We sell parts from a catalogue to small firms that build AGVs, tugs and floor machines, and they keep asking for a ready electric drive wheel unit. They'd bolt one on each side and steer by running the two at different speeds. Plan on 1,500 a year at a middle price: it has to look fair beside a bought motor and gearbox, but a cheap one that comes back costs us more.

The wheel is 200 mm across and carries 300 kg. It needs 120 N m at peak, 7.2 km/h, and 1,500 N of side grip in a turn, from 1,500 W at 48 V for an hour at a time in air up to 40 °C. Floors are dusty and sometimes wet. If power fails it must stop and hold against its own peak torque, yet people must be able to free a dead vehicle with hand tools and push it. A worn tread has to come off without opening anything that holds oil. Keep it under 30 kg.

It goes under a deck 220 mm above the floor, in a bay 570 mm along the vehicle and 190 mm across, loose leads aside. Keep 30 mm clear of the floor near the wheel, and 55 mm anywhere more than 100 mm fore or aft of the axle, for ramps and dock plates. The customers' frames take pairs of M8 screws 72 mm apart, 145 mm in from the wheel's outer face, on flat faces 65 mm above, below and in front of the axle. Their controllers give three-phase power through M6 cable lugs and a 24 V output, up to 1.5 A, that drops at every stop. They read the motor's angle as SSI on RS-422 with a 5 V supply.

The designer's answer:

**1. What the floor does to the wheel**

At 100 mm radius, 120 N m is 1,200 N of pull, and 7.2 km/h is 191 rpm. The floor also pushes up with 2,943 N and sideways with 1,500 N. The worst case is a hard turn that pushes the tread outward, because that moment adds to the one from the weight.

**2. The motor lies along the vehicle**

Motor and brake together are 275 mm long.
- In line with the axle they exceed the 190 mm bay by themselves.
- Standing upright they hit the 220 mm deck.
- A motor inside the wheel has about 70 mm of radius and, up to the frame's screws, 100 mm of length. It would need 120 / (2π × 0.07² × 0.1) = 39 kPa of magnetic shear, nearly three times what the geared motor needs, with its heat shut in under the tread.

So the motor lies square to the axle, behind a right-angle gearbox. Its axis is 28 mm above the axle, which puts its 130 mm rim 63 mm above the floor.

**3. Two gear stages, the first with an offset**

A motor at about 3,000 rpm needs a ratio near 16. A worm does that in one stage but wastes more of the 1,500 W as heat. I use a hypoid pair of 7 and 24 teeth, then a helical pair of 15 and 69: 3.43 × 4.6 = 15.77.

A plain bevel wheel would sit at motor height, 31 mm under the housing's ceiling, so it could not reach 62 mm across. With the layshaft 14 mm lower, a 75 mm wheel fits and its tooth force falls.

At peak the helical teeth carry 120 / 0.0536 = 2.2 kN over 25 mm of face at module 1.5. All four gears are case-hardened 16MnCr5. The hypoid flanks are finished with a ball cutter, not lapped, so the pinion is crowned by 0.04 mm. Noise and contact pattern need testing.

**4. Keeping the overhang short**

The shaft's flange sits inside the 40 mm wheel, which brings the front bearing close. The shaft's tapered bearings are a 32008 X and a 32006 X, with load centres about 58 mm apart; the first is about 50 mm from mid-tread.
- In the worst turn the shaft bends with √((2,943 × 0.05 + 1,500 × 0.1)² + (1,200 × 0.05)²) ≈ 300 N m.
- The front bearing sees about 8 kN from the wheel.
- The weakest section is the 32 mm gear seat, less its keyseat: 287,000 / 2,650 ≈ 110 MPa. That is low against the yield of 42CrMo4 hardened to 32 HRC. Fatigue at the keyseat and the 0.5 mm shoulder radius is still to be tested.

The wheel centre is forged C45, held by six M10 bolts. The TPU tread is moulded on it and keyed by a raised crown.

**5. One casting from motor to vehicle frame**

The housing is gravity-cast A356 with a sand core, because the chamber is wider than its openings. Pressure die tooling is hard to repay at 1,500 a year, and a weldment would need many joints to be oil-tight.

The M8 screws are 125 mm inboard of mid-tread, so the worst turn twists the mount with 2,943 × 0.125 + 1,500 × 0.1 = 518 N m. Top and bottom faces, 130 mm apart, share that as 4 kN each, plus 0.75 kN of side force. That is 2.4 kN a screw, about what the friction of an M8 holds. The wheel's pull adds 1,200 × 0.125 / (4 × 0.036) ≈ 1 kN on the worst screw, which is too much. The front pair is therefore needed too, and the top pair alone would not do. How the six share the load must be worked out before release, and dowels added if friction falls short.

**6. A motor that is tested before it meets the gears**

The rated 4.8 N m gives 4.8 × 15.77 × 0.9 = 68 N m at the wheel. Peak needs 120 / (15.77 × 0.9) = 8.5 N m. With a 56.6 mm rotor, 120 mm long, that is 14 kPa of shear, modest for magnets without a fan.

The stator is shrunk into an extruded 6063 frame. Aluminium outgrows steel when hot, so a pin also holds it. A 6205 bearing takes the hypoid's thrust, and a 6204 floats on a wave washer. Four studs join the motor to the gearbox; a waist in the front shield lets a spanner reach their nuts.

**7. Springs hold, current frees**

Six springs of 1.4 mm wire, compressed by 5.6 mm at 17 N/mm, give 571 N. On two lining faces at 30 mm mean radius, with friction 0.35, that holds 2 × 0.35 × 571 × 0.03 = 12 N m, or 189 N m at the wheel. Once the gap has worn to 0.5 mm, the springs still give 551 N and hold 182 N m. A holding brake should have half as much again in hand; springs of 1.2 mm wire, compressed by 7.4 mm, would hold 123 N m when new and only 120 N m when worn. Putting the brake on the fast shaft keeps it small; at the wheel it would need nearly sixteen times the torque.

In a sudden stop the vehicle drives the gears, and their friction adds to the brake's: 189 / 0.9 = 210 N m at the wheel, or more if the lining grips better than 0.35, unless the tread slides first. The helical teeth then carry 210 / 0.0536 = 3.9 kN. With 4 for the tooth's shape, that is 4 × 3,900 / (25 × 1.5) ≈ 420 MPa at the root, about half of what case-hardened 16MnCr5 endures. The hypoid pair is to be tested at this load.

A 24 V, 25 W coil draws 1.04 A and opens a 0.3 mm gap. At the worn gap it pulls 690 N when hot, against the springs' 551 N. A supply 10% low leaves 690 × 0.9² = 559 N, only 8 N over the springs, so it isn't shown to open. That is to be tested; if it sticks, the disc must be changed before the gap reaches 0.5 mm. To push a dead vehicle, two plugs come out and two M4 × 35 screws draw the armature off.

**8. An angle sensor beside a magnet brake**

A ten-pole ring magnet turns beside a sensor board in the rear shield, which runs on 5 V and sends the angle as SSI on RS-422. A steel counterplate, a stainless brake hub and a recess in the brake's pole keep the coil's field away. The counterplate's seal keeps lining dust out.

**How the pieces are made**
- Housing, cover and both shields: gravity die casting, with 1.5 mm of stock in the housing's cored bores.
- Shafts, hubs, rings and magnet body: turned, with bearing seats ground. The output shaft and wheel centre are forged first.
- Helical gears: hobbed. Hypoid pair: turned, then cut by milling.
- Frame: extruded, sawn and bored. Armature: laser-cut and ground.
- Tread and terminal block: injection moulded.

**Bought in**
- Bearings, seals, O-rings, keys and fasteners.
- Wound stator, rotor stacks, magnets, coil, friction disc, gland and plug.

**Leads**
- Three 10 mm² phase leads bend at 18 mm radius in the rear shield and end on M6 studs.
- The encoder lead ends in an eight-way plug. The brake lead leaves by an M12 gland. No lead crosses a moving joint.

**Order of assembly**
1. Build the layshaft with its hypoid wheel, and bring it in through the housing's front opening.
2. Build and test the motor with encoder and brake. Bolt it on while the hypoid wheel stands back.
3. Set pinion depth with the ring at the motor's face, and backlash with the layshaft's rear shim.
4. Build cover, output shaft and gear as a cartridge. The 109 mm gear passes the 112 mm mouth, and the shaft turns as the helical teeth mesh.
5. Shim and cap the rear bearing, fill with oil, and bolt on the wheel.

For service the wheel comes off at six bolts. The oil must be drained before the motor comes off, as its opening reaches below the oil level. The layshaft's rear cap, circlip, shim and cup come out first too, so that the hypoid wheel can stand back from the pinion.

**Check against the brief**
- 200 mm wheel, 48 V: met.
- 7.2 km/h: needs 3,012 rpm, and about 3,140 once the tread has worn to 192 mm, from a motor rated at 3,000, so to be tested under load. If it falls short, the winding needs fewer turns.
- 120 N m peak, 300 kg, 1,500 N side grip: the shaft's static stress is low; its fatigue and the gears are to be tested, and the frame screws' grip worked out.
- 1,500 W for an hour at 40 °C: to be tested. It is not a continuous rating.
- Hold 120 N m without power: 189 N m calculated when new, and 182 N m once the gap has worn to 0.5 mm, which slackens the springs. That is half as much again as the need, but it rests on the lining's friction; to be tested. So are the stop from full speed, the coil's pull at the worn gap on a low supply, and the gears in a sudden stop.
- Free with hand tools: met, though slower than a lever and only with access to the brake's end. The push needed to turn gears and motor is to be tested.
- Tread change without opening the oil: met, as the six bolts lie outside the output seal.
- Bay: met without the cover that the studs still need, 511 mm long and 170 mm across, breather and cable tie included, once the tie's tail is trimmed. The tie's head stands about 3 mm past the wheel's face, and the middle stud 1 mm.
- Deck: met, 200 mm high.
- Floor clearance: met new, 35 mm near the wheel and 63 mm beyond. The first falls below 30 mm after 5 mm of tread wear, or a little sooner as the tread squashes under load. The 4 mm chamfers on its edges run out at 192 mm across, so the instructions call for a new tread once they have worn away. That leaves 31 mm less the squash, which is to be measured. Under the lower frame face, the customers' plate and screw heads have only 5 mm when the tread is new and 1 mm at that wear, so ask whether theirs fit.
- Frame, power and brake connections: met, with M8 pairs 72 mm apart and 145 mm in, M6 studs, and 1.04 A of the 1.5 A. The SSI signal is to be tested.
- One on each side: open. Turned round for the other side, the unit has its motor ahead of the axle and its front screws behind it. Ask whether the customers' frames take that; if not, a mirrored unit is needed.
- Dust and wet: missed at the terminals. They are bare, and water or a dropped spanner can short them. Bearings, gears, encoder and brake are sealed, to be tested. The output seal has no dust lip and should become a type AS. Before release the unit needs its own insulating cover over the studs, with sealed lead entries. Still to be worked out are the size and direction of the customers' three cables, the seals round them and round the motor's own leads, and the cover's seat on the motor. It will stand past the wheel's face, so check that enough of the bay's spare 20 mm of width lies on that side. The model doesn't have this cover.
- Under 30 kg: about 25 kg estimated, to be weighed.
- 1,500 a year: processes chosen for it. The housing's thick places, such as the web between the rear bearings, need sectioning or X-ray on the first castings.
- Middle price: not costed; quotes are needed. Nor is the life of bearings, gears and tread worked out, which takes the customers' hours and loads.

design.py (build123d, millimetres) builds the pieces and their assembly, and ends with product, the parts list, where each made piece names the folder of its shop programs. Its other words: bodies: what moves as one, the first standing still; joins: how the copies of a body hold; joints: a tree, each at 0 in the pose drawn; stops: copies that meet at the end of a range; couples: gears, screws, belts and cables; springs: their two ends; cables: drawn only; order: each copy with the way it comes from, and how far; show: about six seconds of the product at work; stands: false if it is held, hung or bolted down; mounted: what a wall, door or bench holds; part_of: the larger machine; in_place: wound, tied or threaded where it sits; carries: the load of its use; yearly: how many are made in a year; spec: the ratings, loads, sizes and flows of such a product; aside: pushed off its place meanwhile; drives: what moves each axis; tools: tool points with their payload. Part 1 of 3:

FILE: design.py
"""Electric drive wheel unit: 48 V brushless motor, spring-applied brake, hypoid and helical gearbox, 200 mm wheel."""

import cmath
from functools import cache
from math import acos, asin, atan, atan2, cos, degrees, hypot, pi, radians, sin, sqrt, tan

from build123d import *


# ---------------------------------------------------------------- fits
BEARING_GRIP = 0.01  # k6 seats
RING_GRIP = 0.015  # a ball bearing in aluminium
PRESS = 0.03  # wheels and cores on their shafts
SHRINK = 0.09  # aluminium on steel, cold; a pin holds the stator when its frame is hot
SLIP = 0.02  # pins that are pushed in
PLAY = 0.04  # spigots and pilots
LEAD_IN = 0.8
ROOT = -0.5  # radius at turned shoulders
DRAFT = 1.2
STOCK = 1.5  # on cast faces that are machined
PITCH = {3: 0.5, 4: 0.7, 5: 0.8, 6: 1, 8: 1.25, 10: 1.5}
CLEARANCE = {3: 3.4, 4: 4.5, 5: 5.5, 6: 6.6, 10: 11}
RING_GROOVE, RING_DEPTH = 2.65, 1.6  # for O-rings of 2 mm cord
SUNK_HEAD, COUNTERSINK = 8.96, 9.2  # ISO 10642 M4, and its seat

# ---------------------------------------------------------------- axes
WHEEL_D, WHEEL_W = 200, 40
AXLE_Z = WHEEL_D / 2
MOTOR_Y, MOTOR_RISE = 96, 28  # from the wheel's face, and above the axle
FLANGE_X = -136  # the housing's motor face

# ---------------------------------------------------------------- helical stage
MODULE, HELIX, PRESSURE, SHIFT, BACKLASH = 1.5, 15, 20, 0.4, 0.08
PINION_TEETH, GEAR_TEETH = 15, 69
PINION_R, GEAR_R = (MODULE * teeth / 2 / cos(radians(HELIX)) for teeth in (PINION_TEETH, GEAR_TEETH))
PINION_TIP, GEAR_TIP = 2 * (PINION_R + (1 + SHIFT) * MODULE), 2 * (GEAR_R + (1 - SHIFT) * MODULE)

# ---------------------------------------------------------------- hypoid stage
OFFSET = 14  # the pinion's axis above the layshaft
BEVEL_PINION_TEETH, BEVEL_WHEEL_TEETH = 7, 24
BEVEL_RATIO = BEVEL_WHEEL_TEETH / BEVEL_PINION_TEETH
TOE_R, MEAN_R, HEEL_R = 27.5, 33.5, 37.5  # the wheel's face
MEAN_DEPTH, CONE = 14, 20  # pitch cone: below the pinion's axis at the mean radius, and its slope
ADDENDUM, DEDENDUM, TIP_ROOM, BEVEL_BACKLASH = 1.6, 2.8, 0.7, 0.2
TOE_DROP, CROWN, TIP_RELIEF = 0.35, 0.04, 0.03  # the teeth are lower at the toe, and the pinion's are eased at both ends and at the tip
GAP_ANGLE, CUTTER_R = 8.2, 35
FLANKS = {1: (15, 30), -1: (30, 17)}  # concave and convex flank: spiral angle, and lean from the wheel's axis
PINION_HEEL, PINION_TOE = -36, -24.5  # from the layshaft's axis
LAY_RISE = MOTOR_RISE - OFFSET
LAY_X = -sqrt((PINION_R + GEAR_R) ** 2 - LAY_RISE**2)
RATIO = GEAR_TEETH / PINION_TEETH * BEVEL_RATIO
MOTOR_TORQUE, EFFICIENCY = 4.8, 0.9  # N m at 3000 rpm, and the gearbox's share of it

# ---------------------------------------------------------------- stations along the axle, from the wheel's face
RIM_D, TREAD_CHAMFER = 177, 4
CROWN_D, TREAD_LIP = 185, 2.5  # the rim rises between the tread's lips, and keys it against side loads
WEB_Y, HUB_Y, HUB_BACK_Y = 17, 27, 39
PILOT_D, HUB_D, BOLT_CIRCLE, WHEEL_BOLTS = 60, 124, 100, 6
PILOT_Y = WEB_Y - 1
SEAT_Y, COVER_T = 52.5, 10
OUTPUT_SEAL = (50, 65, 8)  # bore, outside, width
FRONT_BEARING, REAR_BEARING, LAY_BEARING = (40, 68, 19, 19, 14.5), (30, 55, 17, 17, 13), (17, 40, 13.25, 12, 11)  # ISO 355: d, D, T, B, C
LAY_BALL_BEARING = (17, 40, 12, 26.3, 31.2)  # d, D, B, d1, D1; it is set against the 30203, and stays in the cover so that the output gear passes the bare journal
FRONT_BEARING_Y = 54.5
GEAR_Y = FRONT_BEARING_Y + FRONT_BEARING[2]
GEAR_BOSS, GEAR_W, GEAR_BORE, GEAR_HUB_D = 1.5, 25, 32, 52
SPACER_Y = GEAR_Y + GEAR_BOSS + GEAR_W
REAR_BEARING_Y = 124
END_Y = REAR_BEARING_Y + REAR_BEARING[2]
END_PLATE_D, END_PLATE_T, END_PILOT, END_SCREW_R, END_THREAD = 36, 5.5, 1, 9, 15  # inside the cage of the 32006 X
OUTPUT_SHIM, LAY_SHIM = (48.5, 3), (34.5, 2.5)  # bore and middle thickness, which leave the cages their room
LAY_CLIP, REAR_CLIP = (42.5, 1.85, 1.75), (58, 2.15, 2)  # DIN 472: groove's diameter and width, ring's thickness
LAY_TEETH_Y, BEVEL_Y, LAY_REAR_Y, LAY_SEAT, BEVEL_HUB_D = 66, 102, 125, 20, 34
LAY_START_Y, LAY_REAR_CUP_Y = LAY_TEETH_Y - LAY_BALL_BEARING[2], LAY_REAR_Y + LAY_BEARING[2]
REAR_CLIP_Y, LAY_CLIP_Y = END_Y + OUTPUT_SHIM[1], LAY_REAR_CUP_Y + LAY_SHIM[1]
REAR_GROOVE_Y, LAY_GROOVE_Y = REAR_CLIP_Y + REAR_CLIP[2] - REAR_CLIP[1], LAY_CLIP_Y + LAY_CLIP[2] - LAY_CLIP[1]
GEAR_KEY, BEVEL_KEY, ROTOR_KEY, HUB_KEY = (10, 8, 25, 5), (6, 6, 20, 3.5), (8, 7, 100, 4), (5, 5, 16, 3)  # DIN 6885 A: width, height, length, depth in the shaft

# ---------------------------------------------------------------- gear housing, heights from the axle
BODY, BODY_CORNER, BODY_WALL = 60, 12, 6
BAND, BAND_CORNER, BAND_FRONT_Y, BAND_BACK_Y = 65, 50, 133, 156
PAD_FROM, PAD_RISE = 22, 1.5
MOUNT_SPAN, MOUNT_Y, MOUNT_DEPTH = 72, 145, 14  # M8
NECK_W, NECK_END_X, BAND_START_X = 96, -52, -69
NECK_HALF = BAND - MOTOR_RISE
LIP_H, LIP_END_X = 10, -74
FLANGE_D, FLANGE_T, CONE_END_X = 118, 14, -92
RIDGE_W, RIDGE_H = 3, 1.5  # along the top of the cone
FLUTE_AT, FLUTE_R, FLUTE_DEPTH = 30, 70, 1.2  # the shallow valleys beside the corner posts
BELLY = [(-58, -BODY, -12), (-98, -28, -15), (-108, MOTOR_RISE - NECK_HALF, -5)]
CHAMBER_FRONT_Y, CHAMBER_BACK_Y, CHAMBER_FLOOR_Y, REAR_BOSS_Y = 62, 137, 147, 126
MOUTH_D, LOBE_D, MOUTH_BLEND, CORE_EDGE = 112, 56, 6, 2
LAND_D, LAND_T, COVER_RING = 129, 6.5, (119, 62.5, 7)  # the joint's land round the mouth, and its O-ring's middle line: circle, lobe, blend
LAY_PAD_R = 26  # on the back, round the layshaft's bore
MOTOR_PILOT, FLANGE_STUD_R, FLANGE_STUD_ANGLES, FLANGE_THREAD = 80, 47, (60, 120, 240, 300), 17  # M6
CORNER_SCREW, LOBE_SCREW_R, LOBE_SCREW_ANGLES = 48, 38.5, (128, 168, 208, 248)
COVER_SCREWS = [(x * CORNER_SCREW, z * CORNER_SCREW) for x in (1, -1) for z in (1, -1)] + [
    (LAY_X + LOBE_SCREW_R * cos(radians(a)), LAY_RISE + LOBE_SCREW_R * sin(radians(a))) for a in LOBE_SCREW_ANGLES
]
DOWEL_AT, DOWEL_D, DOWEL_L, DOWEL_DEPTH = (-60, -35), 6, 20, 12
LEVEL_AT, BREATHER_AT, DRAIN_Y, DRAIN_BOSS = (41, 0), (0, 41), 88, 20  # M10 x 1; the drain lies under the output gear, in the sump's lowest place
COVER_THREAD, COVER_HEAD, COVER_SINK, PLINTH_D, SPIGOT_H, SHAFT_HOLE = 18, 11, 6.2, 51, 7, 60

# ---------------------------------------------------------------- stations along the motor, back from the housing's motor face
SETTING_D, SETTING_T = 116, 6
FOOT_D, FOOT_S, WAIST_D, WAIST_ROOT = 108, 11.5, 66, 2  # the front shield's flange, and the waist that gives a spanner room
FLANGE_STUD_L, FLANGE_STUD_S = 35, 19.5
SHIELD_D, RIM_S, FRAME_S = 130, 26, 32
FRAME_D, FRAME_L, FRAME_FLAT = 128, 178, 62.7
REAR_S = FRAME_S + FRAME_L
REAR_D, REAR_L = 126, 24
BRAKE_S = REAR_S + REAR_L
BRAKE_D, BRAKE_L = 120, 18
MAGNET_D, MAGNET_L, MAGNET_FLAT = 106, 28, 47
GROOVE_GROUPS, GROOVES, GROOVE_STEP, GROOVE_W, GROOVE_DEPTH = (60, 90, 240, 270), 5, 4.5, 2.4, 3
SHIELD_SCREW_R, SHIELD_SCREWS, SHIELD_SCREW_START = 60, 12, 15
REAR_SCREW_R, REAR_SCREWS, REAR_SCREW_START, REAR_HEAD, REAR_SINK = 56, 4, 60, 7.5, 4.5  # M4, outside the brake's seal
EARTH_S = 96
PILOT_L, SPIGOT_L, SPIGOT_BORE = 10, 8, 92
STATOR_D, STATOR_BORE, STATOR_S, STACK_L, SLOTS, TOOTH_W, YOKE_R, COIL_END = 100, 58, 60, 120, 12, 7.5, 43, 12
STATOR_STOP, FRAME_RECESS = STATOR_D - 1, SPIGOT_L + 1
STATOR_PIN_S, STATOR_PIN_R, PIN_L = 130, 46.5, 20  # under the terminal block
ROTOR_BORE, ROTOR_D, POLES, POLE_ARC, POLE_T, SLEEVE_T = 30, 49, 10, 30, 3.5, 0.3
POLE_RIB, BALANCE_T = (2.4, 1), 5  # width and height of the ribs between the magnets, and the rings at their ends
MOTOR_FRONT_BEARING, MOTOR_REAR_BEARING, MOTOR_SEAL = (25, 52, 15, 33.6, 34.2), (20, 47, 14, 28.6, 29.2), (22, 47, 7)
MOTOR_BEARING_S, REAR_MOTOR_BEARING_S, MOTOR_SEAL_S = 8, 199, -9
RETAINER_S = MOTOR_BEARING_S + MOTOR_FRONT_BEARING[2]
RETAINER_D, RETAINER_BORE, RETAINER_T, RETAINER_SCREW_R, RETAINER_THREAD = 78, 44, 4, 34, 7.5
SHIELD_FLOOR_S, RETAINER_GAP = 37, 0.3  # the retainer stands on the bearing alone, at any width that ISO 492 allows
THREAD_D, THREAD_PITCH, THREAD_RELIEF, LOCKNUT_W = 25, 1.5, (22.7, 2.65), 9
NOSE_D, SHANK_D, SHANK_L, COLLAR_L, PIN_D, PIN_AT, PINION_PIN_L = 20, 14, 22, 7, 4, 10, 18  # the pinion's seat
NOSE_S = FLANGE_X - (LAY_X + PINION_HEEL - COLLAR_L)
BOARD_S, BOARD_D, BOARD_BORE, BOARD_T, BOARD_SCREW_R, BOARD_SCREW_ANGLES = 219, 68, 35, 1.6, 28.5, (90, 210, 330)
BOARD_HOLE, SOCKET_R, SENSOR_SOCKET = 3.2, 30, (-11.2, 25.5)  # the board's screw holes, and where its leads' sockets stand
BOARD_POCKET, BOARD_RELIEF, WINDOW_D, WINDOW_R = 71, 49, 13, 37.5  # the board lies under the counterplate, and its leads leave by a window
TARGET_D, TARGET_SEAT, TARGET_W = 32, 18, 8  # the encoder's ring magnet, level with its sensor
TARGET_S = BOARD_S + BOARD_T + 0.5 - TARGET_W / 2
WAVE_S, WAVE_GAP = REAR_MOTOR_BEARING_S + MOTOR_REAR_BEARING[2], 2
HUB_S, HUB_BORE, HUB_L, HUB_HEX, HUB_HEX_L, DUST_SEAL = 225.5, 16, 18, 28, 8.5, (25, 32, 4)
BRAKE_PILOT, BRAKE_RECESS = 100, 5  # in the rear shield
PLATE_D, COUNTERPLATE_T, PLATE_PILOT, PLATE_SCREW_ANGLES, PLATE_THREAD = 93, 4.8, 1.5, (90, 270), 9
DISC_D, LINING_BORE, DISC_T, ARMATURE_T, ARMATURE_BORE, AIR_GAP = 68, 52, 7.4, 5.8, 34, 0.3  # the armature passes over the hub as the lining wears
COUNTERPLATE_S = BRAKE_S - BRAKE_RECESS
DISC_S = COUNTERPLATE_S + COUNTERPLATE_T
ARMATURE_S = DISC_S + DISC_T
MAGNET_S = ARMATURE_S + ARMATURE_T + AIR_GAP
BRAKE_SCREW_R, BRAKE_SCREW_ANGLES, SCALLOP_W, SCALLOP_DEPTH, SEALING_T = 40.5, (60, 180, 300), 13, 6, 1
SLEEVE_D, SLEEVE_HEAD, SLEEVE_TAIL, WEAR_ROOM = 9, 12, (7.5, 6), 1.5
COIL_BORE, COIL_D, POCKET_DEPTH, POLE_RECESS = 50, 70, 19.5, 6  # 25 W pull 1300 N when hot, and 690 N once the gap has worn to 0.5
SPRINGS, SPRING_R, SPRING_SPREAD = 6, 41.5, 15  # one on each side of each sleeve
SPRING_D, SPRING_WIRE, SPRING_COILS, SPRING_FREE = 8, 1.4, 8, 25.4  # 571 N in all, for 12 N m, and 551 N at the worn gap
SPRING_L = POCKET_DEPTH + AIR_GAP
RELEASE_ANGLES, RELEASE_THREAD = (90, 270), 8  # with the M6 plugs out, two M4 x 35 screws draw the armature off, and the vehicle can be pushed
REAR_BORE, BRAKE_THREAD, BOARD_THREAD = 40, 10.5, 7.5

# ---------------------------------------------------------------- leads and terminals
BLOCK_S, BLOCK_L, BLOCK_W, BLOCK_R, BLOCK_WALL = 142.5, 47, 72, 80, 3
SIDE_PAD, STUD_FLOOR = 76.5, 3.5
STUD_L, WASHER_T, THIN_NUT_T, LOCK_T = 20, 1.6, 3, 0.5  # M6, long enough for the vehicle's lug as well
LUG_SEAT = WASHER_T + THIN_NUT_T
STUDS = [(-13, 27, SIDE_PAD), (-4, 0, BLOCK_R + 0.5), (-13, -27, SIDE_PAD)]  # along the block, across it, height of the pad
BLOCK_SCREWS, BLOCK_HOLES = [(13, 27), (13, -27)], [(4, 13), (4, -13)]
PHASE_S, PHASE_ANGLES, PHASE_D, BUSH_D = 220, (19, 0, -19), 10, 13
CORE_D, CORE_BEND, BEND_FROM_R, BUSH_L, BUSH_DEPTH = 6, 18, 54.5, 17, 21  # the 10 mm2 lead inside its sleeve, and its way in the rear shield
LUG_T, LUG_L, LUG_D = 1.5, 24, 8
OUTLET_ANGLE, OUTLET_S, OUTLET_HOLE_S, OUTLET_L, OUTLET_W, OUTLET_R = 31, 191, 197, 18, 20, 74
OUTLET_FOOT, OUTLET_FOOT_R, OUTLET_SPREAD, OUTLET_HOLE, SIGNAL_D = 6.5, 68, 15, 7, 3  # the feet lie square to their screws, which point at the axis
BOSS_ANGLE, BOSS_W, BOSS_R, BOSS_L = 41, 28, 69, 14  # on the rear shield
GLAND_ANGLE, GLAND_FLAT, SHEATH_D, SHEATH_L = -10, 59, 5, 30
TIE_WRAP_S = 182
SENSOR_ANGLE = 60  # the winding's temperature sensor


# ================================================================ helpers
def figure(corners, plane=Plane.XY):
    """A polygon through corners (u, v, edge): an edge above 0 is a chamfer, below 0 a radius."""
    with BuildSketch(plane) as sketch:
        Polygon(*[corner[:2] for corner in corners], align=None)
        for u, v, *edge in corners:
            if edge:
                vertex = sketch.vertices().sort_by_distance((u, v, 0))[0]
                chamfer(vertex, edge[0]) if edge[0] > 0 else fillet(vertex, -edge[0])
    return sketch.sketch


def section(outline):
    """The half section of a round piece, from corners (diameter, z, edge)."""
    return figure([(d / 2, *rest) for d, *rest in outline], Plane.XZ)


def turned(outline):
    with BuildPart() as piece:
        revolve(section(outline), Axis.Z)
    return piece.part


def from_station(zero, outline):
    return [(d, station - zero, *edge) for d, station, *edge in outline]


def ring(bore, outside, width, edge=0.3):
    return [(bore, 0, edge), (outside, 0, edge), (outside, width, edge), (bore, width, edge)]


def groove(d, floor, start, width):
    return [(d, start), (floor, start), (floor, start + width), (d, start + width)]


def polar(r, angle):
    return r * cos(radians(angle)), r * sin(radians(angle))


def xy(point):
    return point.real, point.imag


def radial(angle, r, z):
    """A place on a cylinder about Z, looking outward, with x along the cylinder."""
    return Plane((*polar(r, angle), z), x_dir=(0, 0, 1), z_dir=(*polar(1, angle), 0))


def across(y):
    """A plane square to the axle, with x and z as its axes; it looks toward the wheel."""
    return Plane.XZ.offset(-y)


def drill_depth(d, depth):
    return depth + 1.6 * PITCH[d]


@cache
def tapped(d, depth):
    """A blind tapped hole down from z = 0, with the tap drill's point."""
    core, deep = d - PITCH[d], drill_depth(d, depth)
    return turned([(0, 0), (0, -deep - 0.3 * core), (core, -deep), (core, -depth), (d, -depth), (d, 0)])


def drilled(d, depth):
    """A blind hole down from z = 0, with the drill's point."""
    return turned([(0, 0), (0, -depth - 0.3 * d), (d, -depth), (d, 0)])


def reamed(d, depth):
    """A blind reamed hole down from z = 0, with the drill's point."""
    drill = round(d - 0.2, 1)
    return turned([(0, 0), (0, -depth - 1 - 0.3 * drill), (drill, -depth - 1), (drill, -depth), (d, -depth), (d, 0)])


def keyseat(d, key, z):
    """The seat of a key in a shaft, on its +x side, centred at z."""
    width, height, length, depth = key
    with BuildPart() as seat:
        with BuildSketch(radial(0, d / 2 - depth, z)):
            SlotOverall(length, width)
        extrude(amount=height)
    return seat.part


def keyway_top(d, key):
    return d / 2 - key[3] + key[1] + 0.3


def keyway(d, key, z):
    """The keyway in a hub, on its +x side, as a sketch at z."""
    with BuildSketch(Plane.XY.offset(z)) as way:
        Rectangle(keyway_top(d, key), key[0] + 0.02, align=(Align.MIN, Align.CENTER))
    return way.sketch


def twist(pitch_r, width):
    return degrees(width * tan(radians(HELIX)) / pitch_r)


def helical_teeth(teeth, shift, hand, z, width):
    """An involute wheel from z, with a tooth on +x there."""
    r = MODULE * teeth / 2 / cos(radians(HELIX))
    pressure = atan(tan(radians(PRESSURE)) / cos(radians(HELIX)))
    base, root, tip = r * cos(pressure), r + (shift - 1.25) * MODULE, r + (shift + 1) * MODULE
    involute = lambda a: tan(a) - a
    at_pitch = (pi / 2 + 2 * shift * tan(radians(PRESSURE))) / teeth - BACKLASH / 2 / r
    half = lambda q: degrees(at_pitch + involute(pressure) - involute(acos(min(base / q, 1))))
    radii = [root + (tip - root) * k / 5 for k in range(6)]
    with BuildSketch(Plane.XY.offset(z)) as teeth_sketch:
        with BuildLine():
            for k in range(teeth):
                a, b = k * 360 / teeth, (k + 1) * 360 / teeth
                Spline([polar(q, a - half(q)) for q in radii])
                ThreePointArc(polar(tip, a - half(tip)), polar(tip, a), polar(tip, a + half(tip)))
                Spline([polar(q, a + half(q)) for q in radii])
                ThreePointArc(polar(root, a + half(root)), polar(root, (a + b) / 2), polar(root, b - half(root)))
        make_face()
    return Solid.extrude_linear_with_rotation(teeth_sketch.sketch.face(), (0, 0, z), (0, 0, width), hand * twist(r, width))


# The hypoid pair has its origin where the pinion's axis passes the wheel's; the wheel's teeth look up, and the pinion comes from -x.
def pitch_cone(r):
    return -MEAN_DEPTH - (r - MEAN_R) * tan(radians(CONE))


GAP_AT = 180 - degrees(asin(OFFSET / (MEAN_R + MEAN_DEPTH * tan(radians(CONE)))))


@cache
def flank_centre(side):
    """Each flank of the wheel is a cone about an upright axis through this point."""
    way = cmath.rect(1, radians(GAP_AT + side * GAP_ANGLE / 2))
    return way * (MEAN_R - 1j * CUTTER_R * cmath.rect(1, -radians(FLANKS[side][0])))


def flank_radius(side, z):
    return CUTTER_R + side * (z + MEAN_DEPTH) * tan(radians(FLANKS[side][1]))


def flank_angle(side, r, z):
    centre, way = cmath.polar(flank_centre(side))
    return way + acos((r * r + centre**2 - flank_radius(side, z) ** 2) / (2 * r * centre))


@cache
def pinion_radius(x, height):
    """The pinion's radius at x that just reaches the wheel's cone at this height over the pitch cone."""
    r = MEAN_DEPTH
    for _ in range(6):
        r = min(-(pitch_cone(hypot(x, OFFSET + r * sin(radians(a)))) + height) / cos(radians(a)) for a in range(-30, 1))
    return r


def pinion_flank(side, x, r):
    """The angle of the pinion's flank at x and r: the farthest that the wheel's flank cuts in while they roll, and the easing."""
    along, up = (2 * x - PINION_HEEL - PINION_TOE) / (PINION_TOE - PINION_HEEL), (r - pinion_radius(x, 0)) / (DEDENDUM - TIP_ROOM)
    eased = 0.75 * BEVEL_BACKLASH + CROWN * along**2 + TIP_RELIEF * up**2
    cuts = []
    for step in range(-600, 400):
        swing = radians(step / 10)
        reach, way = cmath.polar(complex(x, OFFSET + r * sin(swing)))
        z = -r * cos(swing)
        if z < pitch_cone(reach) + ADDENDUM + TIP_ROOM + 0.3:
            cuts.append(side * (swing + BEVEL_RATIO * (way - flank_angle(side, reach, z))))
    return degrees(side * (max(cuts) + eased / r))


@cache
def pinion_gap():
    """Both flanks of one gap of the pinion, root to tip, in sections from heel to toe."""
    sections = []
    for k in range(7):
        x = PINION_HEEL - 1.5 + k * (PINION_TOE - PINION_HEEL + 3) / 6
        root = pinion_radius(x, ADDENDUM + TIP_ROOM)
        radii = [root + (ADDENDUM + DEDENDUM + 0.6) * j / 6 for j in range(7)]
        sides = [[(*polar(r, pinion_flank(side, x, r) + turn), x) for r in radii] for side, turn in ((-1, 0), (1, 360 / BEVEL_PINION_TEETH))]
        sections.append(sides)
    return sections


# ================================================================ gear housing and cover
MOTOR_PLANE = Plane((FLANGE_X, MOTOR_Y, MOTOR_RISE), x_dir=(0, -1, 0), z_dir=(-1, 0, 0))
FLANGE_FRONT_X = FLANGE_X + FLANGE_T
LAY_AT = (LAY_X, LAY_RISE)
PAD_PLANES = [Plane((*(BAND * v for v in (x, 0)), BAND * z), x_dir=(z, 0, -x), z_dir=(x, 0, z)) for x, z in ((0, 1), (1, 0), (0, -1))]
PARTING = Plane.XY.offset(MOTOR_RISE)
FLANGE_STUDS_AT = [polar(FLANGE_STUD_R, a) for a in FLANGE_STUD_ANGLES]
DRAIN_PLANE = Plane((0, DRAIN_Y, -BAND), x_dir=(1, 0, 0), z_dir=(0, 0, -1))


def body_outline():
    start = FLANGE_FRONT_X - 4
    return [(start, BAND), (start, MOTOR_RISE - NECK_HALF), *BELLY[::-1], (BODY, -BODY, -BODY_CORNER), (BODY, BODY, -BODY_CORNER), (NECK_END_X + 2, BODY, -2), (NECK_END_X, BAND)]


def on_axle(at=(0, 0), y=0):
    return Plane((at[0], y, at[1]), x_dir=(1, 0, 0), z_dir=(0, 1, 0))


def mouth(d, lobe_d, blend, plane):
    """The front opening's figure: a circle about the axle with a lobe about the layshaft."""
    lobe, big, small = complex(*LAY_AT), d / 2 + blend, lobe_d / 2 + blend
    swing = acos((big**2 + abs(lobe) ** 2 - small**2) / (2 * big * abs(lobe)))
    centres = [cmath.rect(big, cmath.phase(lobe) + way * swing) for way in (1, -1)]
    on_circle = [xy(centre * d / 2 / big) for centre in centres]
    on_lobe = [xy(lobe + (centre - lobe) * lobe_d / 2 / small) for centre in centres]
    with BuildSketch() as opening:
        with BuildLine():
            ThreePointArc(on_circle[0], xy(-lobe / abs(lobe) * d / 2), on_circle[1])
            RadiusArc(on_circle[1], on_lobe[1], blend)
            ThreePointArc(on_lobe[1], xy(lobe + lobe / abs(lobe) * lobe_d / 2), on_lobe[0])
            RadiusArc(on_lobe[0], on_circle[0], blend)
        make_face()
    return plane * opening.sketch


def drafted(plan):
    """A figure on the parting, drawn up and down with draft."""
    with BuildPart() as body:
        for way in (1, -1):
            extrude(figure(plan, PARTING), amount=110, dir=(0, 0, way), taper=DRAFT)
    return body.part


@cache
def housing_skin():
    """The casting's outside, with its stock; the die parts on the motor's axis, and a slide forms the end wall."""
    near, far = MOTOR_Y - NECK_W / 2 - 0.7, MOTOR_Y + NECK_W / 2 + 0.7
    flange_near, flange_far, back = MOTOR_Y - FLANGE_D / 2 - 4, MOTOR_Y + FLANGE_D / 2 + 4, BAND_BACK_Y + 3.2
    face, end = FLANGE_X - 2.2, BAND + 10
    neck = [(FLANGE_FRONT_X, near), (end, near), (end, back), (NECK_END_X + 3, back), (BAND_START_X, far), (FLANGE_FRONT_X, far)]
    pad_x = LAY_X - LAY_PAD_R
    with_flange = [(face, flange_near), (FLANGE_FRONT_X, flange_near), *neck[:3], (pad_x - 3, back), (pad_x - 3, far), neck[-1], (FLANGE_FRONT_X, flange_far), (face, flange_far)]
    lay_pad = [(pad_x - 1, MOTOR_RISE), (pad_x, LAY_RISE - LAY_PAD_R, 2 - LAY_PAD_R), (-BAND_CORNER + 12, LAY_RISE - LAY_PAD_R), (-BAND_CORNER + 12, LAY_RISE + LAY_PAD_R), (pad_x - 0.6, LAY_RISE + LAY_PAD_R, -10)]
    low = BAND - PAD_RISE
    cut = BAND + BAND_CORNER - low
    band = [(-low, -cut), (-cut, -low), (cut, -low), (low, -cut), (low, cut), (cut, low), (-low, low)]
    with BuildPart() as skin:
        extrude(figure(body_outline(), across(near - 1)), amount=back - near + 2, dir=(0, 1, 0))
        # flutes in the end wall
        with BuildSketch(across(SEAT_Y + 6)):
            with Locations(*[(BODY + FLUTE_R - FLUTE_DEPTH, z) for z in (FLUTE_AT, -FLUTE_AT)]):
                Circle(FLUTE_R)
        extrude(amount=SEAT_Y + 6 - BAND_FRONT_Y, mode=Mode.SUBTRACT)
        # land for the cover's O-ring, and the drain's boss
        add(on_axle() * turned([(0, near - 1), (LAND_D, near - 1), (LAND_D, SEAT_Y + LAND_T), (2 * BODY - 4, SEAT_Y + LAND_T + 4), (0, SEAT_Y + LAND_T + 4)]))
        add(DRAIN_PLANE * turned([(0, 1), (DRAIN_BOSS, 1), (DRAIN_BOSS + 3, BODY - BAND - 1), (0, BODY - BAND - 1)]))
        # mounting band with its pads
        extrude(figure(band, across(BAND_FRONT_Y)), amount=back + 1 - BAND_FRONT_Y, dir=(0, 1, 0))
        extrude(figure(band, across(BAND_FRONT_Y)), amount=2.5, dir=(0, -1, 0), taper=55)
        for plane in PAD_PLANES:
            for way in (1, -1):
                pad = [(PAD_FROM - 1, -PAD_RISE), (BAND_CORNER + PAD_RISE, -PAD_RISE), (BAND_CORNER - 1, 1), (PAD_FROM + 0.7, 1)]
                front = Plane(plane.origin + (0, BAND_FRONT_Y, 0), x_dir=plane.x_dir * way, z_dir=(0, -way, 0))
                extrude(figure(pad, front), amount=back + 1 - BAND_FRONT_Y, dir=(0, 1, 0))
        extrude(figure([(NECK_END_X - 2, BODY), (-BAND_CORNER + 3, BODY), (-BAND_CORNER + 3, BAND), (NECK_END_X - 2, BAND)], across(BAND_FRONT_Y)), amount=back + 1 - BAND_FRONT_Y, dir=(0, 1, 0))
        add(drafted([(face, near), *neck[1:-1], (face, far)]), mode=Mode.INTERSECT)
        # pad round the layshaft's bore
        extrude(figure(lay_pad, across(CHAMBER_BACK_Y)), amount=back + 1 - CHAMBER_BACK_Y, dir=(0, 1, 0))
        # motor flange and the cone that runs out into the neck, with the ridge along its top
        cone_l = CONE_END_X - FLANGE_X
        add(MOTOR_PLANE * turned([(0, 4), (0, -cone_l), (2 * NECK_HALF - 0.4, -cone_l), (FLANGE_D, -FLANGE_T - 1, -6), (FLANGE_D, 4)]))
        for x, r, h in ((FLANGE_FRONT_X + 2.5, FLANGE_D / 2 - 1.1, RIDGE_H / 3), (CONE_END_X + 2.5, NECK_HALF - 2.1, RIDGE_H)):
            with BuildSketch(Plane((x, MOTOR_Y, MOTOR_RISE + r), x_dir=(0, 1, 0), z_dir=(1, 0, 0))):
                Polygon((-RIDGE_W / 2 - 0.5, -2), (RIDGE_W / 2 + 0.5, -2), (RIDGE_W / 4, h), (-RIDGE_W / 4, h), align=None)
        loft()
        add(drafted(with_flange), mode=Mode.INTERSECT)
    return skin.part


@cache
def housing_core():
    """The sand core, with prints out through both openings and the motor flange."""
    inner, neck = BODY - BODY_WALL, FLANGE_FRONT_X + 3
    chamber = [(neck, BAND - BODY_WALL, -5), (neck, MOTOR_RISE - NECK_HALF + BODY_WALL, -4), (-104, MOTOR_RISE - NECK_HALF + BODY_WALL, -6), (-93, -24, -10), (-56, -inner, -8), (inner, -inner, -6), (inner, inner, -6), (NECK_END_X - 2, inner, -5), (NECK_END_X - 7, BAND - BODY_WALL, -4)]
    with BuildPart() as core:
        extrude(figure(chamber, across(CHAMBER_FRONT_Y)), amount=CHAMBER_BACK_Y - CHAMBER_FRONT_Y, dir=(0, 1, 0))
        fillet(core.faces().filter_by(Axis.Y).edges(), CORE_EDGE)
        with BuildSketch(across(CHAMBER_FRONT_Y)):
            Circle(MOUTH_D / 2)
        extrude(amount=CHAMBER_FRONT_Y - SPACER_Y - 4)
        with BuildSketch(across(CHAMBER_BACK_Y)):
            Circle(inner - 6)
        extrude(amount=CHAMBER_BACK_Y - CHAMBER_FLOOR_Y)
        fillet(core.edges().group_by(Axis.Y)[-1], CORE_EDGE)
        add(MOTOR_PLANE * turned([(0, 22), (0, -36), (52, -36), (52, -33), (MOTOR_PILOT - 2 * STOCK, -PILOT_L - 3), (MOTOR_PILOT - 2 * STOCK, 22)]))
        # bosses for the cover's screws and dowel
        with BuildSketch(across(CHAMBER_FRONT_Y)):
            with Locations(*COVER_SCREWS, DOWEL_AT):
                Circle(7)
            with Locations(*[(x * 1.1, z * 1.1) for x, z in COVER_SCREWS[:3]]):
                Circle(8)
        extrude(amount=CHAMBER_FRONT_Y - SEAT_Y - COVER_THREAD - 5.5, mode=Mode.SUBTRACT)
        # bosses for the rear bearings, with cored seats
        with BuildSketch(across(REAR_BOSS_Y)):
            Circle(REAR_BEARING[1] / 2 + 6.5)
            with Locations(LAY_AT):
                Circle(LAY_BEARING[1] / 2 + 6.5)
            with Locations((LAY_X / 2, LAY_RISE / 2)):
                Rectangle(30, 24, rotation=degrees(atan(LAY_RISE / LAY_X)))
        extrude(amount=REAR_BEARING_Y - CHAMBER_FLOOR_Y, mode=Mode.SUBTRACT)
        for at, d, floor in (((0, 0), REAR_BEARING[1] - 2 * STOCK, BAND_BACK_Y + 22), (LAY_AT, LAY_BEARING[1] - 2 * STOCK, BAND_BACK_Y - 3)):
            with BuildSketch(across(REAR_BEARING_Y)):
                with Locations(at):
                    Circle(d / 2)
            extrude(amount=REAR_BEARING_Y - floor)
        extrude(mouth(MOUTH_D - 2 * STOCK, LOBE_D, MOUTH_BLEND + 2, across(CHAMBER_FRONT_Y + 1)), amount=36)
    return core.part


def seat_outline():
    """What is milled off the front: all but the motor flange and the lip along the neck."""
    return [(FLANGE_FRONT_X + 0.5, -80), (80, -80), (80, 80), (LIP_END_X, 80), (LIP_END_X, BAND - LIP_H), (FLANGE_FRONT_X + 0.5, BAND - LIP_H, -5.5)]


def bore(d, start, end):
    """A bore from start to end with its lead-in, as a solid."""
    way = 1 if end > start else -1
    return turned([(0, start), (d + 2 * LEAD_IN, start), (d, start + way * LEAD_IN), (d, end), (0, end)])


def make_gear_housing():
    with BuildPart() as housing:
        add(housing_skin())
        add(housing_core(), mode=Mode.SUBTRACT)
        # faces
        extrude(figure(seat_outline(), across(SEAT_Y)), amount=12, dir=(0, -1, 0), mode=Mode.SUBTRACT)
        for plane in (*PAD_PLANES, on_axle(y=BAND_BACK_Y), MOTOR_PLANE):
            with BuildSketch(plane):
                Rectangle(*((2 * BAND, 400) if plane in PAD_PLANES else (200, 150) if plane.z_dir.Y else (150, 150)))
            extrude(amount=5, mode=Mode.SUBTRACT)
        # bores
        add(on_axle() * bore(MOUTH_D, SEAT_Y, CHAMBER_FRONT_Y + 1), mode=Mode.SUBTRACT)
        for at, bearing, clip, groove_y in (((0, 0), REAR_BEARING, REAR_CLIP, REAR_GROOVE_Y), (LAY_AT, LAY_BEARING, LAY_CLIP, LAY_GROOVE_Y)):
            add(on_axle(at) * bore(bearing[1], BAND_BACK_Y, REAR_BEARING_Y), mode=Mode.SUBTRACT)
            add(on_axle(at, groove_y) * tube(bearing[0], *clip[:2]), mode=Mode.SUBTRACT)
        add(MOTOR_PLANE * bore(MOTOR_PILOT, 0, -PILOT_L - 1), mode=Mode.SUBTRACT)
        # holes
        with Locations(across(SEAT_Y)):
            with Locations(*COVER_SCREWS):
                add(tapped(6, COVER_THREAD), mode=Mode.SUBTRACT)
            with Locations(DOWEL_AT):
                add(reamed(DOWEL_D + SLIP, DOWEL_DEPTH), mode=Mode.SUBTRACT)
        with Locations(*PAD_PLANES):
            with Locations((MOUNT_SPAN / 2, MOUNT_Y), (-MOUNT_SPAN / 2, MOUNT_Y)):
                add(tapped(8, MOUNT_DEPTH), mode=Mode.SUBTRACT)
        with Locations(MOTOR_PLANE):
            with Locations(*FLANGE_STUDS_AT):
                add(tapped(6, FLANGE_THREAD), mode=Mode.SUBTRACT)
        with BuildSketch(across(BAND_BACK_Y)):
            with Locations(LEVEL_AT, BREATHER_AT):
                Circle(5)
        extrude(amount=BAND_BACK_Y - CHAMBER_FLOOR_Y, mode=Mode.SUBTRACT)
        with Locations(DRAIN_PLANE):
            Hole(5, BAND - MOUTH_D / 2 + 1)
    return housing.part


def cover_outline(plane):
    """The hull round the cover's screws, and the land round the mouth."""
    right, left = COVER_SCREWS[:2], COVER_SCREWS[2:4]
    corners = [right[0], left[0], *COVER_SCREWS[4:7], left[1], right[1]]
    radii = [BODY - CORNER_SCREW - 0.5] * 2 + [7.5] * 3 + [BODY - CORNER_SCREW - 0.5] * 2
    ways = [cmath.phase(complex(*b) - complex(*a)) - acos((r - s) / abs(complex(*b) - complex(*a))) for a, b, r, s in zip(corners, corners[1:] + corners[:1], radii, radii[1:] + radii[:1])]
    on = lambda k, way: (corners[k][0] + radii[k] * cos(way), corners[k][1] + radii[k] * sin(way))
    with BuildSketch(plane) as outline:
        with BuildLine():
            for k, way in enumerate(ways):
                RadiusArc(on(k, ways[k - 1]), on(k, way), -radii[k])
                Line(on(k, way), on((k + 1) % len(ways), way))
        make_face()
        Circle(LAND_D / 2 - 0.5)
    return outline.sketch


# The cover's origin is on the axle in its joint face, and z looks toward the wheel. It lies on the housing, metal to metal.
FRONT_CUP_Z, LAY_FLOOR_Z = SEAT_Y - FRONT_BEARING_Y, SEAT_Y - LAY_START_Y + LAY_SHIM[1]
FRONT_BOSS_H, LAY_BOSS_H, LAY_BOSS_D = 17, 13, 49
OIL_WAY_W, OIL_WAY_R, OIL_WAY_DEPTH = 6, 18.5, 1.5  # under the layshaft's bearing and shim, so that oil runs through


@cache
def cover_casting():
    """The cover as cast, with its stock; its outer face is closed, and takes the riser."""
    with BuildPart() as casting:
        extrude(cover_outline(Plane.XY.offset(-1)), amount=COVER_T + 2, taper=DRAFT)
        extrude(mouth(MOUTH_D + 2 * STOCK, PLINTH_D + 2 * STOCK, MOUTH_BLEND, Plane.XY.offset(-1)), amount=SPIGOT_H - 1, dir=(0, 0, -1), taper=2)
        add(turned([(80, -SPIGOT_H), (100, -SPIGOT_H), (99, 3, -2), (81, 3, -2)]), mode=Mode.SUBTRACT)
        add(turned([(0, -SPIGOT_H), (0, -FRONT_BOSS_H), (78, -FRONT_BOSS_H, -1.5), (80, -SPIGOT_H)]))
        with BuildSketch(Plane.XY.offset(4)):
            with PolarLocations(41, 1, degrees(atan2(LAY_RISE, LAY_X))):
                Rectangle(14, 34)
        extrude(amount=-4 - LAY_BOSS_H, taper=2)
        with Locations(LAY_AT):
            add(turned([(0, 4), (0, -LAY_BOSS_H), (LAY_BOSS_D, -LAY_BOSS_H, -1), (LAY_BOSS_D + 1, 4)]))
            add(turned([(0, -LAY_BOSS_H), (LAY_BALL_BEARING[1] - 2 * STOCK, -LAY_BOSS_H), (LAY_BALL_BEARING[1] - 4, LAY_FLOOR_Z - 1, -2), (0, LAY_FLOOR_Z - 1)]), mode=Mode.SUBTRACT)
        add(turned([(0, -FRONT_BOSS_H), (FRONT_BEARING[1] - 2 * STOCK, -FRONT_BOSS_H), (FRONT_BEARING[1] - 4, FRONT_CUP_Z - 1.2), (57, FRONT_CUP_Z - 1.2), (56, 3, -2), (0, 3)]), mode=Mode.SUBTRACT)
    return casting.part


def cover_ring_line(grown=0):
    """The middle line of the cover's O-ring, or a line beside it."""
    d, lobe_d, blend = COVER_RING
    return mouth(d + 2 * grown, lobe_d + 2 * grown, blend - grown, Plane.XY)


def make_gear_cover():
    with BuildPart() as cover:
        add(cover_casting())
        with BuildSketch(Plane.XY):
            Rectangle(260, 160)
            add(mouth(MOUTH_D - 2 * PLAY, PLINTH_D, MOUTH_BLEND, Plane.XY), mode=Mode.SUBTRACT)
        extrude(amount=-SPIGOT_H, mode=Mode.SUBTRACT)
        with BuildSketch(Plane.XY.offset(COVER_T)):
            Rectangle(260, 160)
        extrude(amount=2, mode=Mode.SUBTRACT)
        with BuildSketch(Plane.XY):
            add(cover_ring_line(RING_GROOVE / 2))
            add(cover_ring_line(-RING_GROOVE / 2), mode=Mode.SUBTRACT)
        extrude(amount=RING_DEPTH, mode=Mode.SUBTRACT)
        add(bore(FRONT_BEARING[1] - PRESS, -FRONT_BOSS_H, FRONT_CUP_Z), mode=Mode.SUBTRACT)
        add(bore(OUTPUT_SEAL[1], COVER_T, COVER_T - OUTPUT_SEAL[2]), mode=Mode.SUBTRACT)
        Hole(SHAFT_HOLE / 2)
        with Locations(LAY_AT):
            add(bore(LAY_BALL_BEARING[1] - RING_GRIP, -LAY_BOSS_H, LAY_FLOOR_Z), mode=Mode.SUBTRACT)
        with BuildSketch(Plane.XY.offset(-LAY_BOSS_H)):
            with Locations((LAY_X, LAY_RISE - OIL_WAY_R + OIL_WAY_W / 2)):
                SlotCenterToCenter(OIL_WAY_W, OIL_WAY_W, rotation=90)
        extrude(amount=LAY_BOSS_H + LAY_FLOOR_Z + OIL_WAY_DEPTH, mode=Mode.SUBTRACT)
        with Locations(*[(*at, COVER_T) for at in COVER_SCREWS]):
            CounterBoreHole(CLEARANCE[6] / 2, COVER_HEAD / 2, COVER_SINK)
        with Locations(DOWEL_AT):
            Hole((DOWEL_D - PRESS) / 2)
    return cover.part


# ================================================================ wheel and output shaft
RIM = [(RIM_D, 0), (RIM_D, TREAD_LIP, -1), (CROWN_D, TREAD_LIP, -1), (CROWN_D, WHEEL_W - TREAD_LIP, -1), (RIM_D, WHEEL_W - TREAD_LIP, -1), (RIM_D, WHEEL_W)]
WHEEL_CENTRE = [
    (PILOT_D, WEB_Y, LEAD_IN), (150, WEB_Y, -5), (153, 3, -2), (164, 3, -1), (170, 0), *RIM, (156, WHEEL_W, 1), (152, HUB_Y, -5), (PILOT_D, HUB_Y, LEAD_IN),
]
TREAD = [(WHEEL_D, 0, TREAD_CHAMFER), (WHEEL_D, WHEEL_W, TREAD_CHAMFER), *RIM[::-1]]
BOLTS_AT = [polar(BOLT_CIRCLE / 2, 90 + k * 360 / WHEEL_BOLTS) for k in range(WHEEL_BOLTS)]


def make_wheel_centre():
    with BuildPart() as centre:
        revolve(section(WHEEL_CENTRE), Axis.Z)
        with Locations(*BOLTS_AT):
            Hole(CLEARANCE[10] / 2)
    return centre.part


def make_tread():
    with BuildPart() as tread:
        revolve(section(TREAD), Axis.Z)
    return tread.part


SEAL_LAND, FRONT_SEAT, GEAR_SEAT, REAR_SEAT = OUTPUT_SEAL[0], FRONT_BEARING[0] + BEARING_GRIP, GEAR_BORE + PRESS, REAR_BEARING[0] + BEARING_GRIP
SHOULDER_D, SHAFT_END_Y = 46, END_Y - END_PILOT - 0.5  # inside the cage of the 32008 X; the end plate bears on the rear cone alone
OUTPUT_SHAFT = from_station(PILOT_Y, [
    (0, PILOT_Y), (PILOT_D - PLAY, PILOT_Y, LEAD_IN), (PILOT_D - PLAY, HUB_Y, ROOT), (HUB_D, HUB_Y, LEAD_IN), (HUB_D, HUB_BACK_Y, LEAD_IN),
    (SEAL_LAND, HUB_BACK_Y, -2), (SEAL_LAND, FRONT_BEARING_Y - 5), (SHOULDER_D, FRONT_BEARING_Y - 1.5), (SHOULDER_D, FRONT_BEARING_Y, 0.3), (FRONT_SEAT, FRONT_BEARING_Y, -0.8),
    (FRONT_SEAT, GEAR_Y - 0.5, LEAD_IN), (GEAR_SEAT, GEAR_Y - 0.5, ROOT), (GEAR_SEAT, SPACER_Y - 0.5, 0.3), (REAR_SEAT, SPACER_Y - 0.5, ROOT), (REAR_SEAT, SHAFT_END_Y, LEAD_IN), (0, SHAFT_END_Y),
])
END_SCREWS_AT = [polar(END_SCREW_R, 120 * k) for k in range(3)]
GEAR_KEY_Y = (GEAR_Y + SPACER_Y) / 2 - 0.5


def make_output_shaft():
    with BuildPart() as shaft:
        revolve(section(OUTPUT_SHAFT), Axis.Z)
        add(keyseat(GEAR_BORE, GEAR_KEY, GEAR_KEY_Y - PILOT_Y), mode=Mode.SUBTRACT)
        with Locations(*BOLTS_AT):
            Hole(5)  # M10
        with Locations(*[(*at, SHAFT_END_Y - PILOT_Y) for at in END_SCREWS_AT]):
            add(tapped(6, END_THREAD), mode=Mode.SUBTRACT)
    return shaft.part


END_PLATE = [(0, -END_PILOT), (REAR_BEARING[0] - 0.1, -END_PILOT, 0.3), (REAR_BEARING[0] - 0.1, 0, ROOT), (END_PLATE_D, 0, 0.2), (END_PLATE_D, END_PLATE_T, 0.5), (0, END_PLATE_T)]


def make_end_plate():
    with BuildPart() as plate:
        revolve(section(END_PLATE), Axis.Z)
        with Locations(*END_SCREWS_AT):
            Hole(CLEARANCE[6] / 2)
    return plate.part


GEAR_L = GEAR_BOSS + GEAR_W
OUTPUT_GEAR = [(GEAR_BORE, 0, LEAD_IN), (GEAR_HUB_D, 0, 0.5), (GEAR_HUB_D, GEAR_BOSS, ROOT), (GEAR_TIP, GEAR_BOSS), (GEAR_TIP, GEAR_L), (GEAR_BORE, GEAR_L, LEAD_IN)]


def make_output_gear():
    with BuildPart() as gear:
        add(helical_teeth(GEAR_TEETH, -SHIFT, -1, GEAR_BOSS, GEAR_W))
        revolve(section([(0, 0), *OUTPUT_GEAR[1:3], (GEAR_HUB_D + 4, GEAR_BOSS), (GEAR_HUB_D + 4, GEAR_BOSS + 1), (0, GEAR_BOSS + 1)]), Axis.Z)
        add([bore(GEAR_BORE, 0, GEAR_L - 2), bore(GEAR_BORE, GEAR_L, 2)], mode=Mode.SUBTRACT)
        extrude(keyway(GEAR_BORE, GEAR_KEY, 0), amount=GEAR_L, mode=Mode.SUBTRACT)
    return gear.part


OUTPUT_SPACER = ring(REAR_BEARING[0] + 0.2, 44, REAR_BEARING_Y - SPACER_Y, 0.5)


def make_output_spacer():
    return turned(OUTPUT_SPACER)


# The shims are ground in steps of 0.025, to 0.5 either side of the thickness drawn.
def shim_sizes(shim, bearing):
    return shim[0], bearing[1] - 0.2, shim[1]


def make_output_shim():
    return tube(*shim_sizes(OUTPUT_SHIM, REAR_BEARING))


def make_layshaft_shim():
    return tube(*shim_sizes(LAY_SHIM, LAY_BEARING))


# ================================================================ layshaft and hypoid pair
PUSH_JOURNAL, LAY_JOURNAL, BEVEL_SEAT = LAY_BALL_BEARING[0], LAY_BEARING[0] + BEARING_GRIP, LAY_SEAT + PRESS  # j5 in front, on which the cover slides
LAY_END_Y = LAY_REAR_Y + LAY_BEARING[3]

PINION_SHAFT = from_station(LAY_START_Y, [
    (0, LAY_START_Y), (PUSH_JOURNAL, LAY_START_Y, 1), (PUSH_JOURNAL, LAY_TEETH_Y, ROOT), (PINION_TIP, LAY_TEETH_Y), (PINION_TIP, BEVEL_Y),
    (BEVEL_SEAT, BEVEL_Y, ROOT), (BEVEL_SEAT, LAY_REAR_Y - 0.5, 0.5), (LAY_JOURNAL, LAY_REAR_Y - 0.5, ROOT), (LAY_JOURNAL, LAY_END_Y, LEAD_IN), (0, LAY_END_Y),
])
PINION_W = BEVEL_Y - LAY_TEETH_Y
BEVEL_KEY_Y = (BEVEL_Y + LAY_REAR_Y) / 2 - 0.3


def make_pinion_shaft():
    with BuildPart() as shaft:
        revolve(section(PINION_SHAFT), Axis.Z)
        with BuildSketch(Plane.XY.offset(LAY_TEETH_Y - LAY_START_Y)):
            Circle(PINION_TIP)
        extrude(amount=PINION_W, mode=Mode.SUBTRACT)
        add(helical_teeth(PINION_TEETH, SHIFT, 1, LAY_TEETH_Y - LAY_START_Y, PINION_W))
        add(keyseat(LAY_SEAT, BEVEL_KEY, BEVEL_KEY_Y - LAY_START_Y), mode=Mode.SUBTRACT)
    return shaft.part


BEVEL_NOSE_Z, DISH_Z, BEVEL_BACK_Z, BEVEL_HUB_Z = MOTOR_Y - BEVEL_Y, -16, -24, MOTOR_Y - LAY_REAR_Y
TOE_Z = pitch_cone(TOE_R) + ADDENDUM - TOE_DROP
BEVEL_WHEEL = [
    (LAY_SEAT, BEVEL_HUB_Z, 0.5), (BEVEL_HUB_D, BEVEL_HUB_Z, 0.5), (BEVEL_HUB_D, BEVEL_BACK_Z, -2), (2 * HEEL_R, BEVEL_BACK_Z, 1), (2 * HEEL_R, pitch_cone(HEEL_R) + ADDENDUM),
    (2 * TOE_R, TOE_Z), (BEVEL_HUB_D, TOE_Z), (BEVEL_HUB_D, BEVEL_NOSE_Z, 0.5), (LAY_SEAT, BEVEL_NOSE_Z, 0.5),
]
BEVEL_DISH = [(BEVEL_HUB_D, TOE_Z), (BEVEL_HUB_D, DISH_Z, -1), (2 * TOE_R, DISH_Z, -1), (2 * TOE_R, TOE_Z)]


def make_bevel_wheel():
    inner, outer = TOE_R - 1.45, HEEL_R + 1
    with BuildPart() as gap:
        zone = [(2 * inner, pitch_cone(inner) - DEDENDUM), (2 * outer, pitch_cone(outer) - DEDENDUM), (2 * outer, pitch_cone(outer) + 2), (2 * inner, pitch_cone(inner) + 2)]
        revolve(section(zone).rotate(Axis.Z, GAP_AT - 25), Axis.Z, 50)
        for side, mode in ((1, Mode.INTERSECT), (-1, Mode.SUBTRACT)):
            with Locations((*xy(flank_centre(side)), -MEAN_DEPTH)):
                Cone(flank_radius(side, -MEAN_DEPTH - 8), flank_radius(side, -MEAN_DEPTH + 8), 16, mode=mode)
    with BuildPart() as wheel:
        revolve(section(BEVEL_WHEEL), Axis.Z)
        revolve(section(BEVEL_DISH), Axis.Z, mode=Mode.SUBTRACT)
        with PolarLocations(0, BEVEL_WHEEL_TEETH):  # the roots of wheel and pinion are full radii, under the other's tips
            add(gap.part, mode=Mode.SUBTRACT)
        extrude(keyway(LAY_SEAT, BEVEL_KEY, BEVEL_HUB_Z), amount=BEVEL_NOSE_Z - BEVEL_HUB_Z, mode=Mode.SUBTRACT)
    return wheel.part


SHANK_Z = PINION_HEEL - COLLAR_L
SHANK_SEAT = SHANK_D + PRESS
BEVEL_PINION = [
    (0, SHANK_Z - SHANK_L), (SHANK_SEAT, SHANK_Z - SHANK_L, LEAD_IN), (SHANK_SEAT, SHANK_Z, ROOT), (NOSE_D, SHANK_Z, 0.5), (NOSE_D, PINION_HEEL, -1),
    *[(2 * pinion_radius(x, TIP_ROOM - DEDENDUM + drop), x) for x, drop in ((PINION_HEEL, 0), (PINION_TOE, TOE_DROP))], (0, PINION_TOE),
]


def pinion_gap_solid():
    wires = []
    for first, second in pinion_gap():
        a, b = Vector(first[0]), Vector(second[0])
        middle = Vector(a.X + b.X, a.Y + b.Y).normalized() * hypot(a.X, a.Y) + (0, 0, a.Z)
        top = Vector(first[-1][0] + second[-1][0], first[-1][1] + second[-1][1]).normalized() * hypot(*first[-1][:2]) + (0, 0, a.Z)
        steps = list(range(len(first)))
        edges = [Edge.make_spline(first, parameters=steps), Edge.make_three_point_arc(first[-1], top, second[-1]), Edge.make_spline(second[::-1], parameters=steps), Edge.make_three_point_arc(b, middle, a)]
        wires.append(Wire(edges))
    return Solid.make_loft(wires)


def make_bevel_pinion():
    with BuildPart() as pinion:
        revolve(section(BEVEL_PINION), Axis.Z)
        with PolarLocations(0, BEVEL_PINION_TEETH):
            add(pinion_gap_solid(), mode=Mode.SUBTRACT)
        with Locations(radial(0, 0, SHANK_Z - PIN_AT)):
            Cylinder(PIN_D / 2, NOSE_D, mode=Mode.SUBTRACT)
    return pinion.part


# ================================================================ motor
SHIELD_SCREWS_AT = [polar(SHIELD_SCREW_R, SHIELD_SCREW_START + k * 360 / SHIELD_SCREWS) for k in range(SHIELD_SCREWS)]
REAR_SCREWS_AT = [polar(REAR_SCREW_R, REAR_SCREW_START + k * 360 / REAR_SCREWS) for k in range(REAR_SCREWS)]
RETAINER_SCREWS_AT = [polar(RETAINER_SCREW_R, 45 + 90 * k) for k in range(4)]
BOARD_SCREWS_AT = [polar(BOARD_SCREW_R, a) for a in BOARD_SCREW_ANGLES]
BRAKE_SCREWS_AT = [polar(BRAKE_SCREW_R, a) for a in BRAKE_SCREW_ANGLES]
PLATE_SCREWS_AT = [polar(BRAKE_SCREW_R, a) for a in PLATE_SCREW_ANGLES]
RELEASE_AT = [polar(BRAKE_SCREW_R, a) for a in RELEASE_ANGLES]
SPRINGS_AT = [polar(SPRING_R, a + side * SPRING_SPREAD) for a in BRAKE_SCREW_ANGLES for side in (-1, 1)]
SETTING_RING = ring(MOTOR_PILOT + 0.2, SETTING_D, SETTING_T, 0.4)


def make_setting_ring():
    with BuildPart() as setting:  # turned in steps of 0.05, to 0.5 either side of the thickness drawn; it sets the hypoid pinion's depth alone
        revolve(section(SETTING_RING), Axis.Z)
        with Locations(*FLANGE_STUDS_AT):
            Hole(CLEARANCE[6] / 2)
    return setting.part


# The front shield's origin is in the housing's motor face.
PILOT_SEAT, SPIGOT_SEAT, SHIELD_END_S = MOTOR_PILOT - PLAY, STATOR_D - PLAY, FRAME_S + SPIGOT_L
FRONT_SHIELD = [
    (MOTOR_SEAL[1], -PILOT_L, LEAD_IN), (PILOT_SEAT, -PILOT_L, 1), (PILOT_SEAT, SETTING_T, ROOT), (FOOT_D, SETTING_T, 0.5), (FOOT_D, FOOT_S), (WAIST_D, FOOT_S, -WAIST_ROOT),
    (WAIST_D, RIM_S, -WAIST_ROOT), (SHIELD_D, RIM_S, 0.5), (SHIELD_D, FRAME_S, 0.5), (SPIGOT_SEAT, FRAME_S, ROOT), (SPIGOT_SEAT, SHIELD_END_S, LEAD_IN), (SPIGOT_BORE, SHIELD_END_S, 0.5),
    (SPIGOT_BORE, SHIELD_FLOOR_S, -1), (MOTOR_FRONT_BEARING[1], SHIELD_FLOOR_S, LEAD_IN), (MOTOR_FRONT_BEARING[1], MOTOR_BEARING_S), (RETAINER_BORE, MOTOR_BEARING_S),
    (RETAINER_BORE, MOTOR_SEAL_S + MOTOR_SEAL[2]), (MOTOR_SEAL[1], MOTOR_SEAL_S + MOTOR_SEAL[2]),
]
PILOT_GROOVE = groove(MOTOR_PILOT, MOTOR_PILOT - 2 * RING_DEPTH, -7, RING_GROOVE)
FRONT_GROOVE = groove(STATOR_D, STATOR_D - 2 * RING_DEPTH, FRAME_S + 2.5, RING_GROOVE)


def make_front_shield():
    with BuildPart() as shield:
        revolve(section(FRONT_SHIELD), Axis.Z)
        for seal in (PILOT_GROOVE, FRONT_GROOVE):
            revolve(section(seal), Axis.Z, mode=Mode.SUBTRACT)
        with Locations(*[(*at, FOOT_S) for at in FLANGE_STUDS_AT]):
            Hole(CLEARANCE[6] / 2, FOOT_S - SETTING_T)
        with Locations(*SHIELD_SCREWS_AT):
            Hole(CLEARANCE[4] / 2)
        with Locations(*[(*at, SHIELD_FLOOR_S) for at in RETAINER_SCREWS_AT]):
            add(tapped(4, RETAINER_THREAD), mode=Mode.SUBTRACT)
    return shield.part


RETAINER_L, RETAINER_NOSE = SHIELD_FLOOR_S + RETAINER_GAP - RETAINER_S, MOTOR_FRONT_BEARING[1] - 0.2
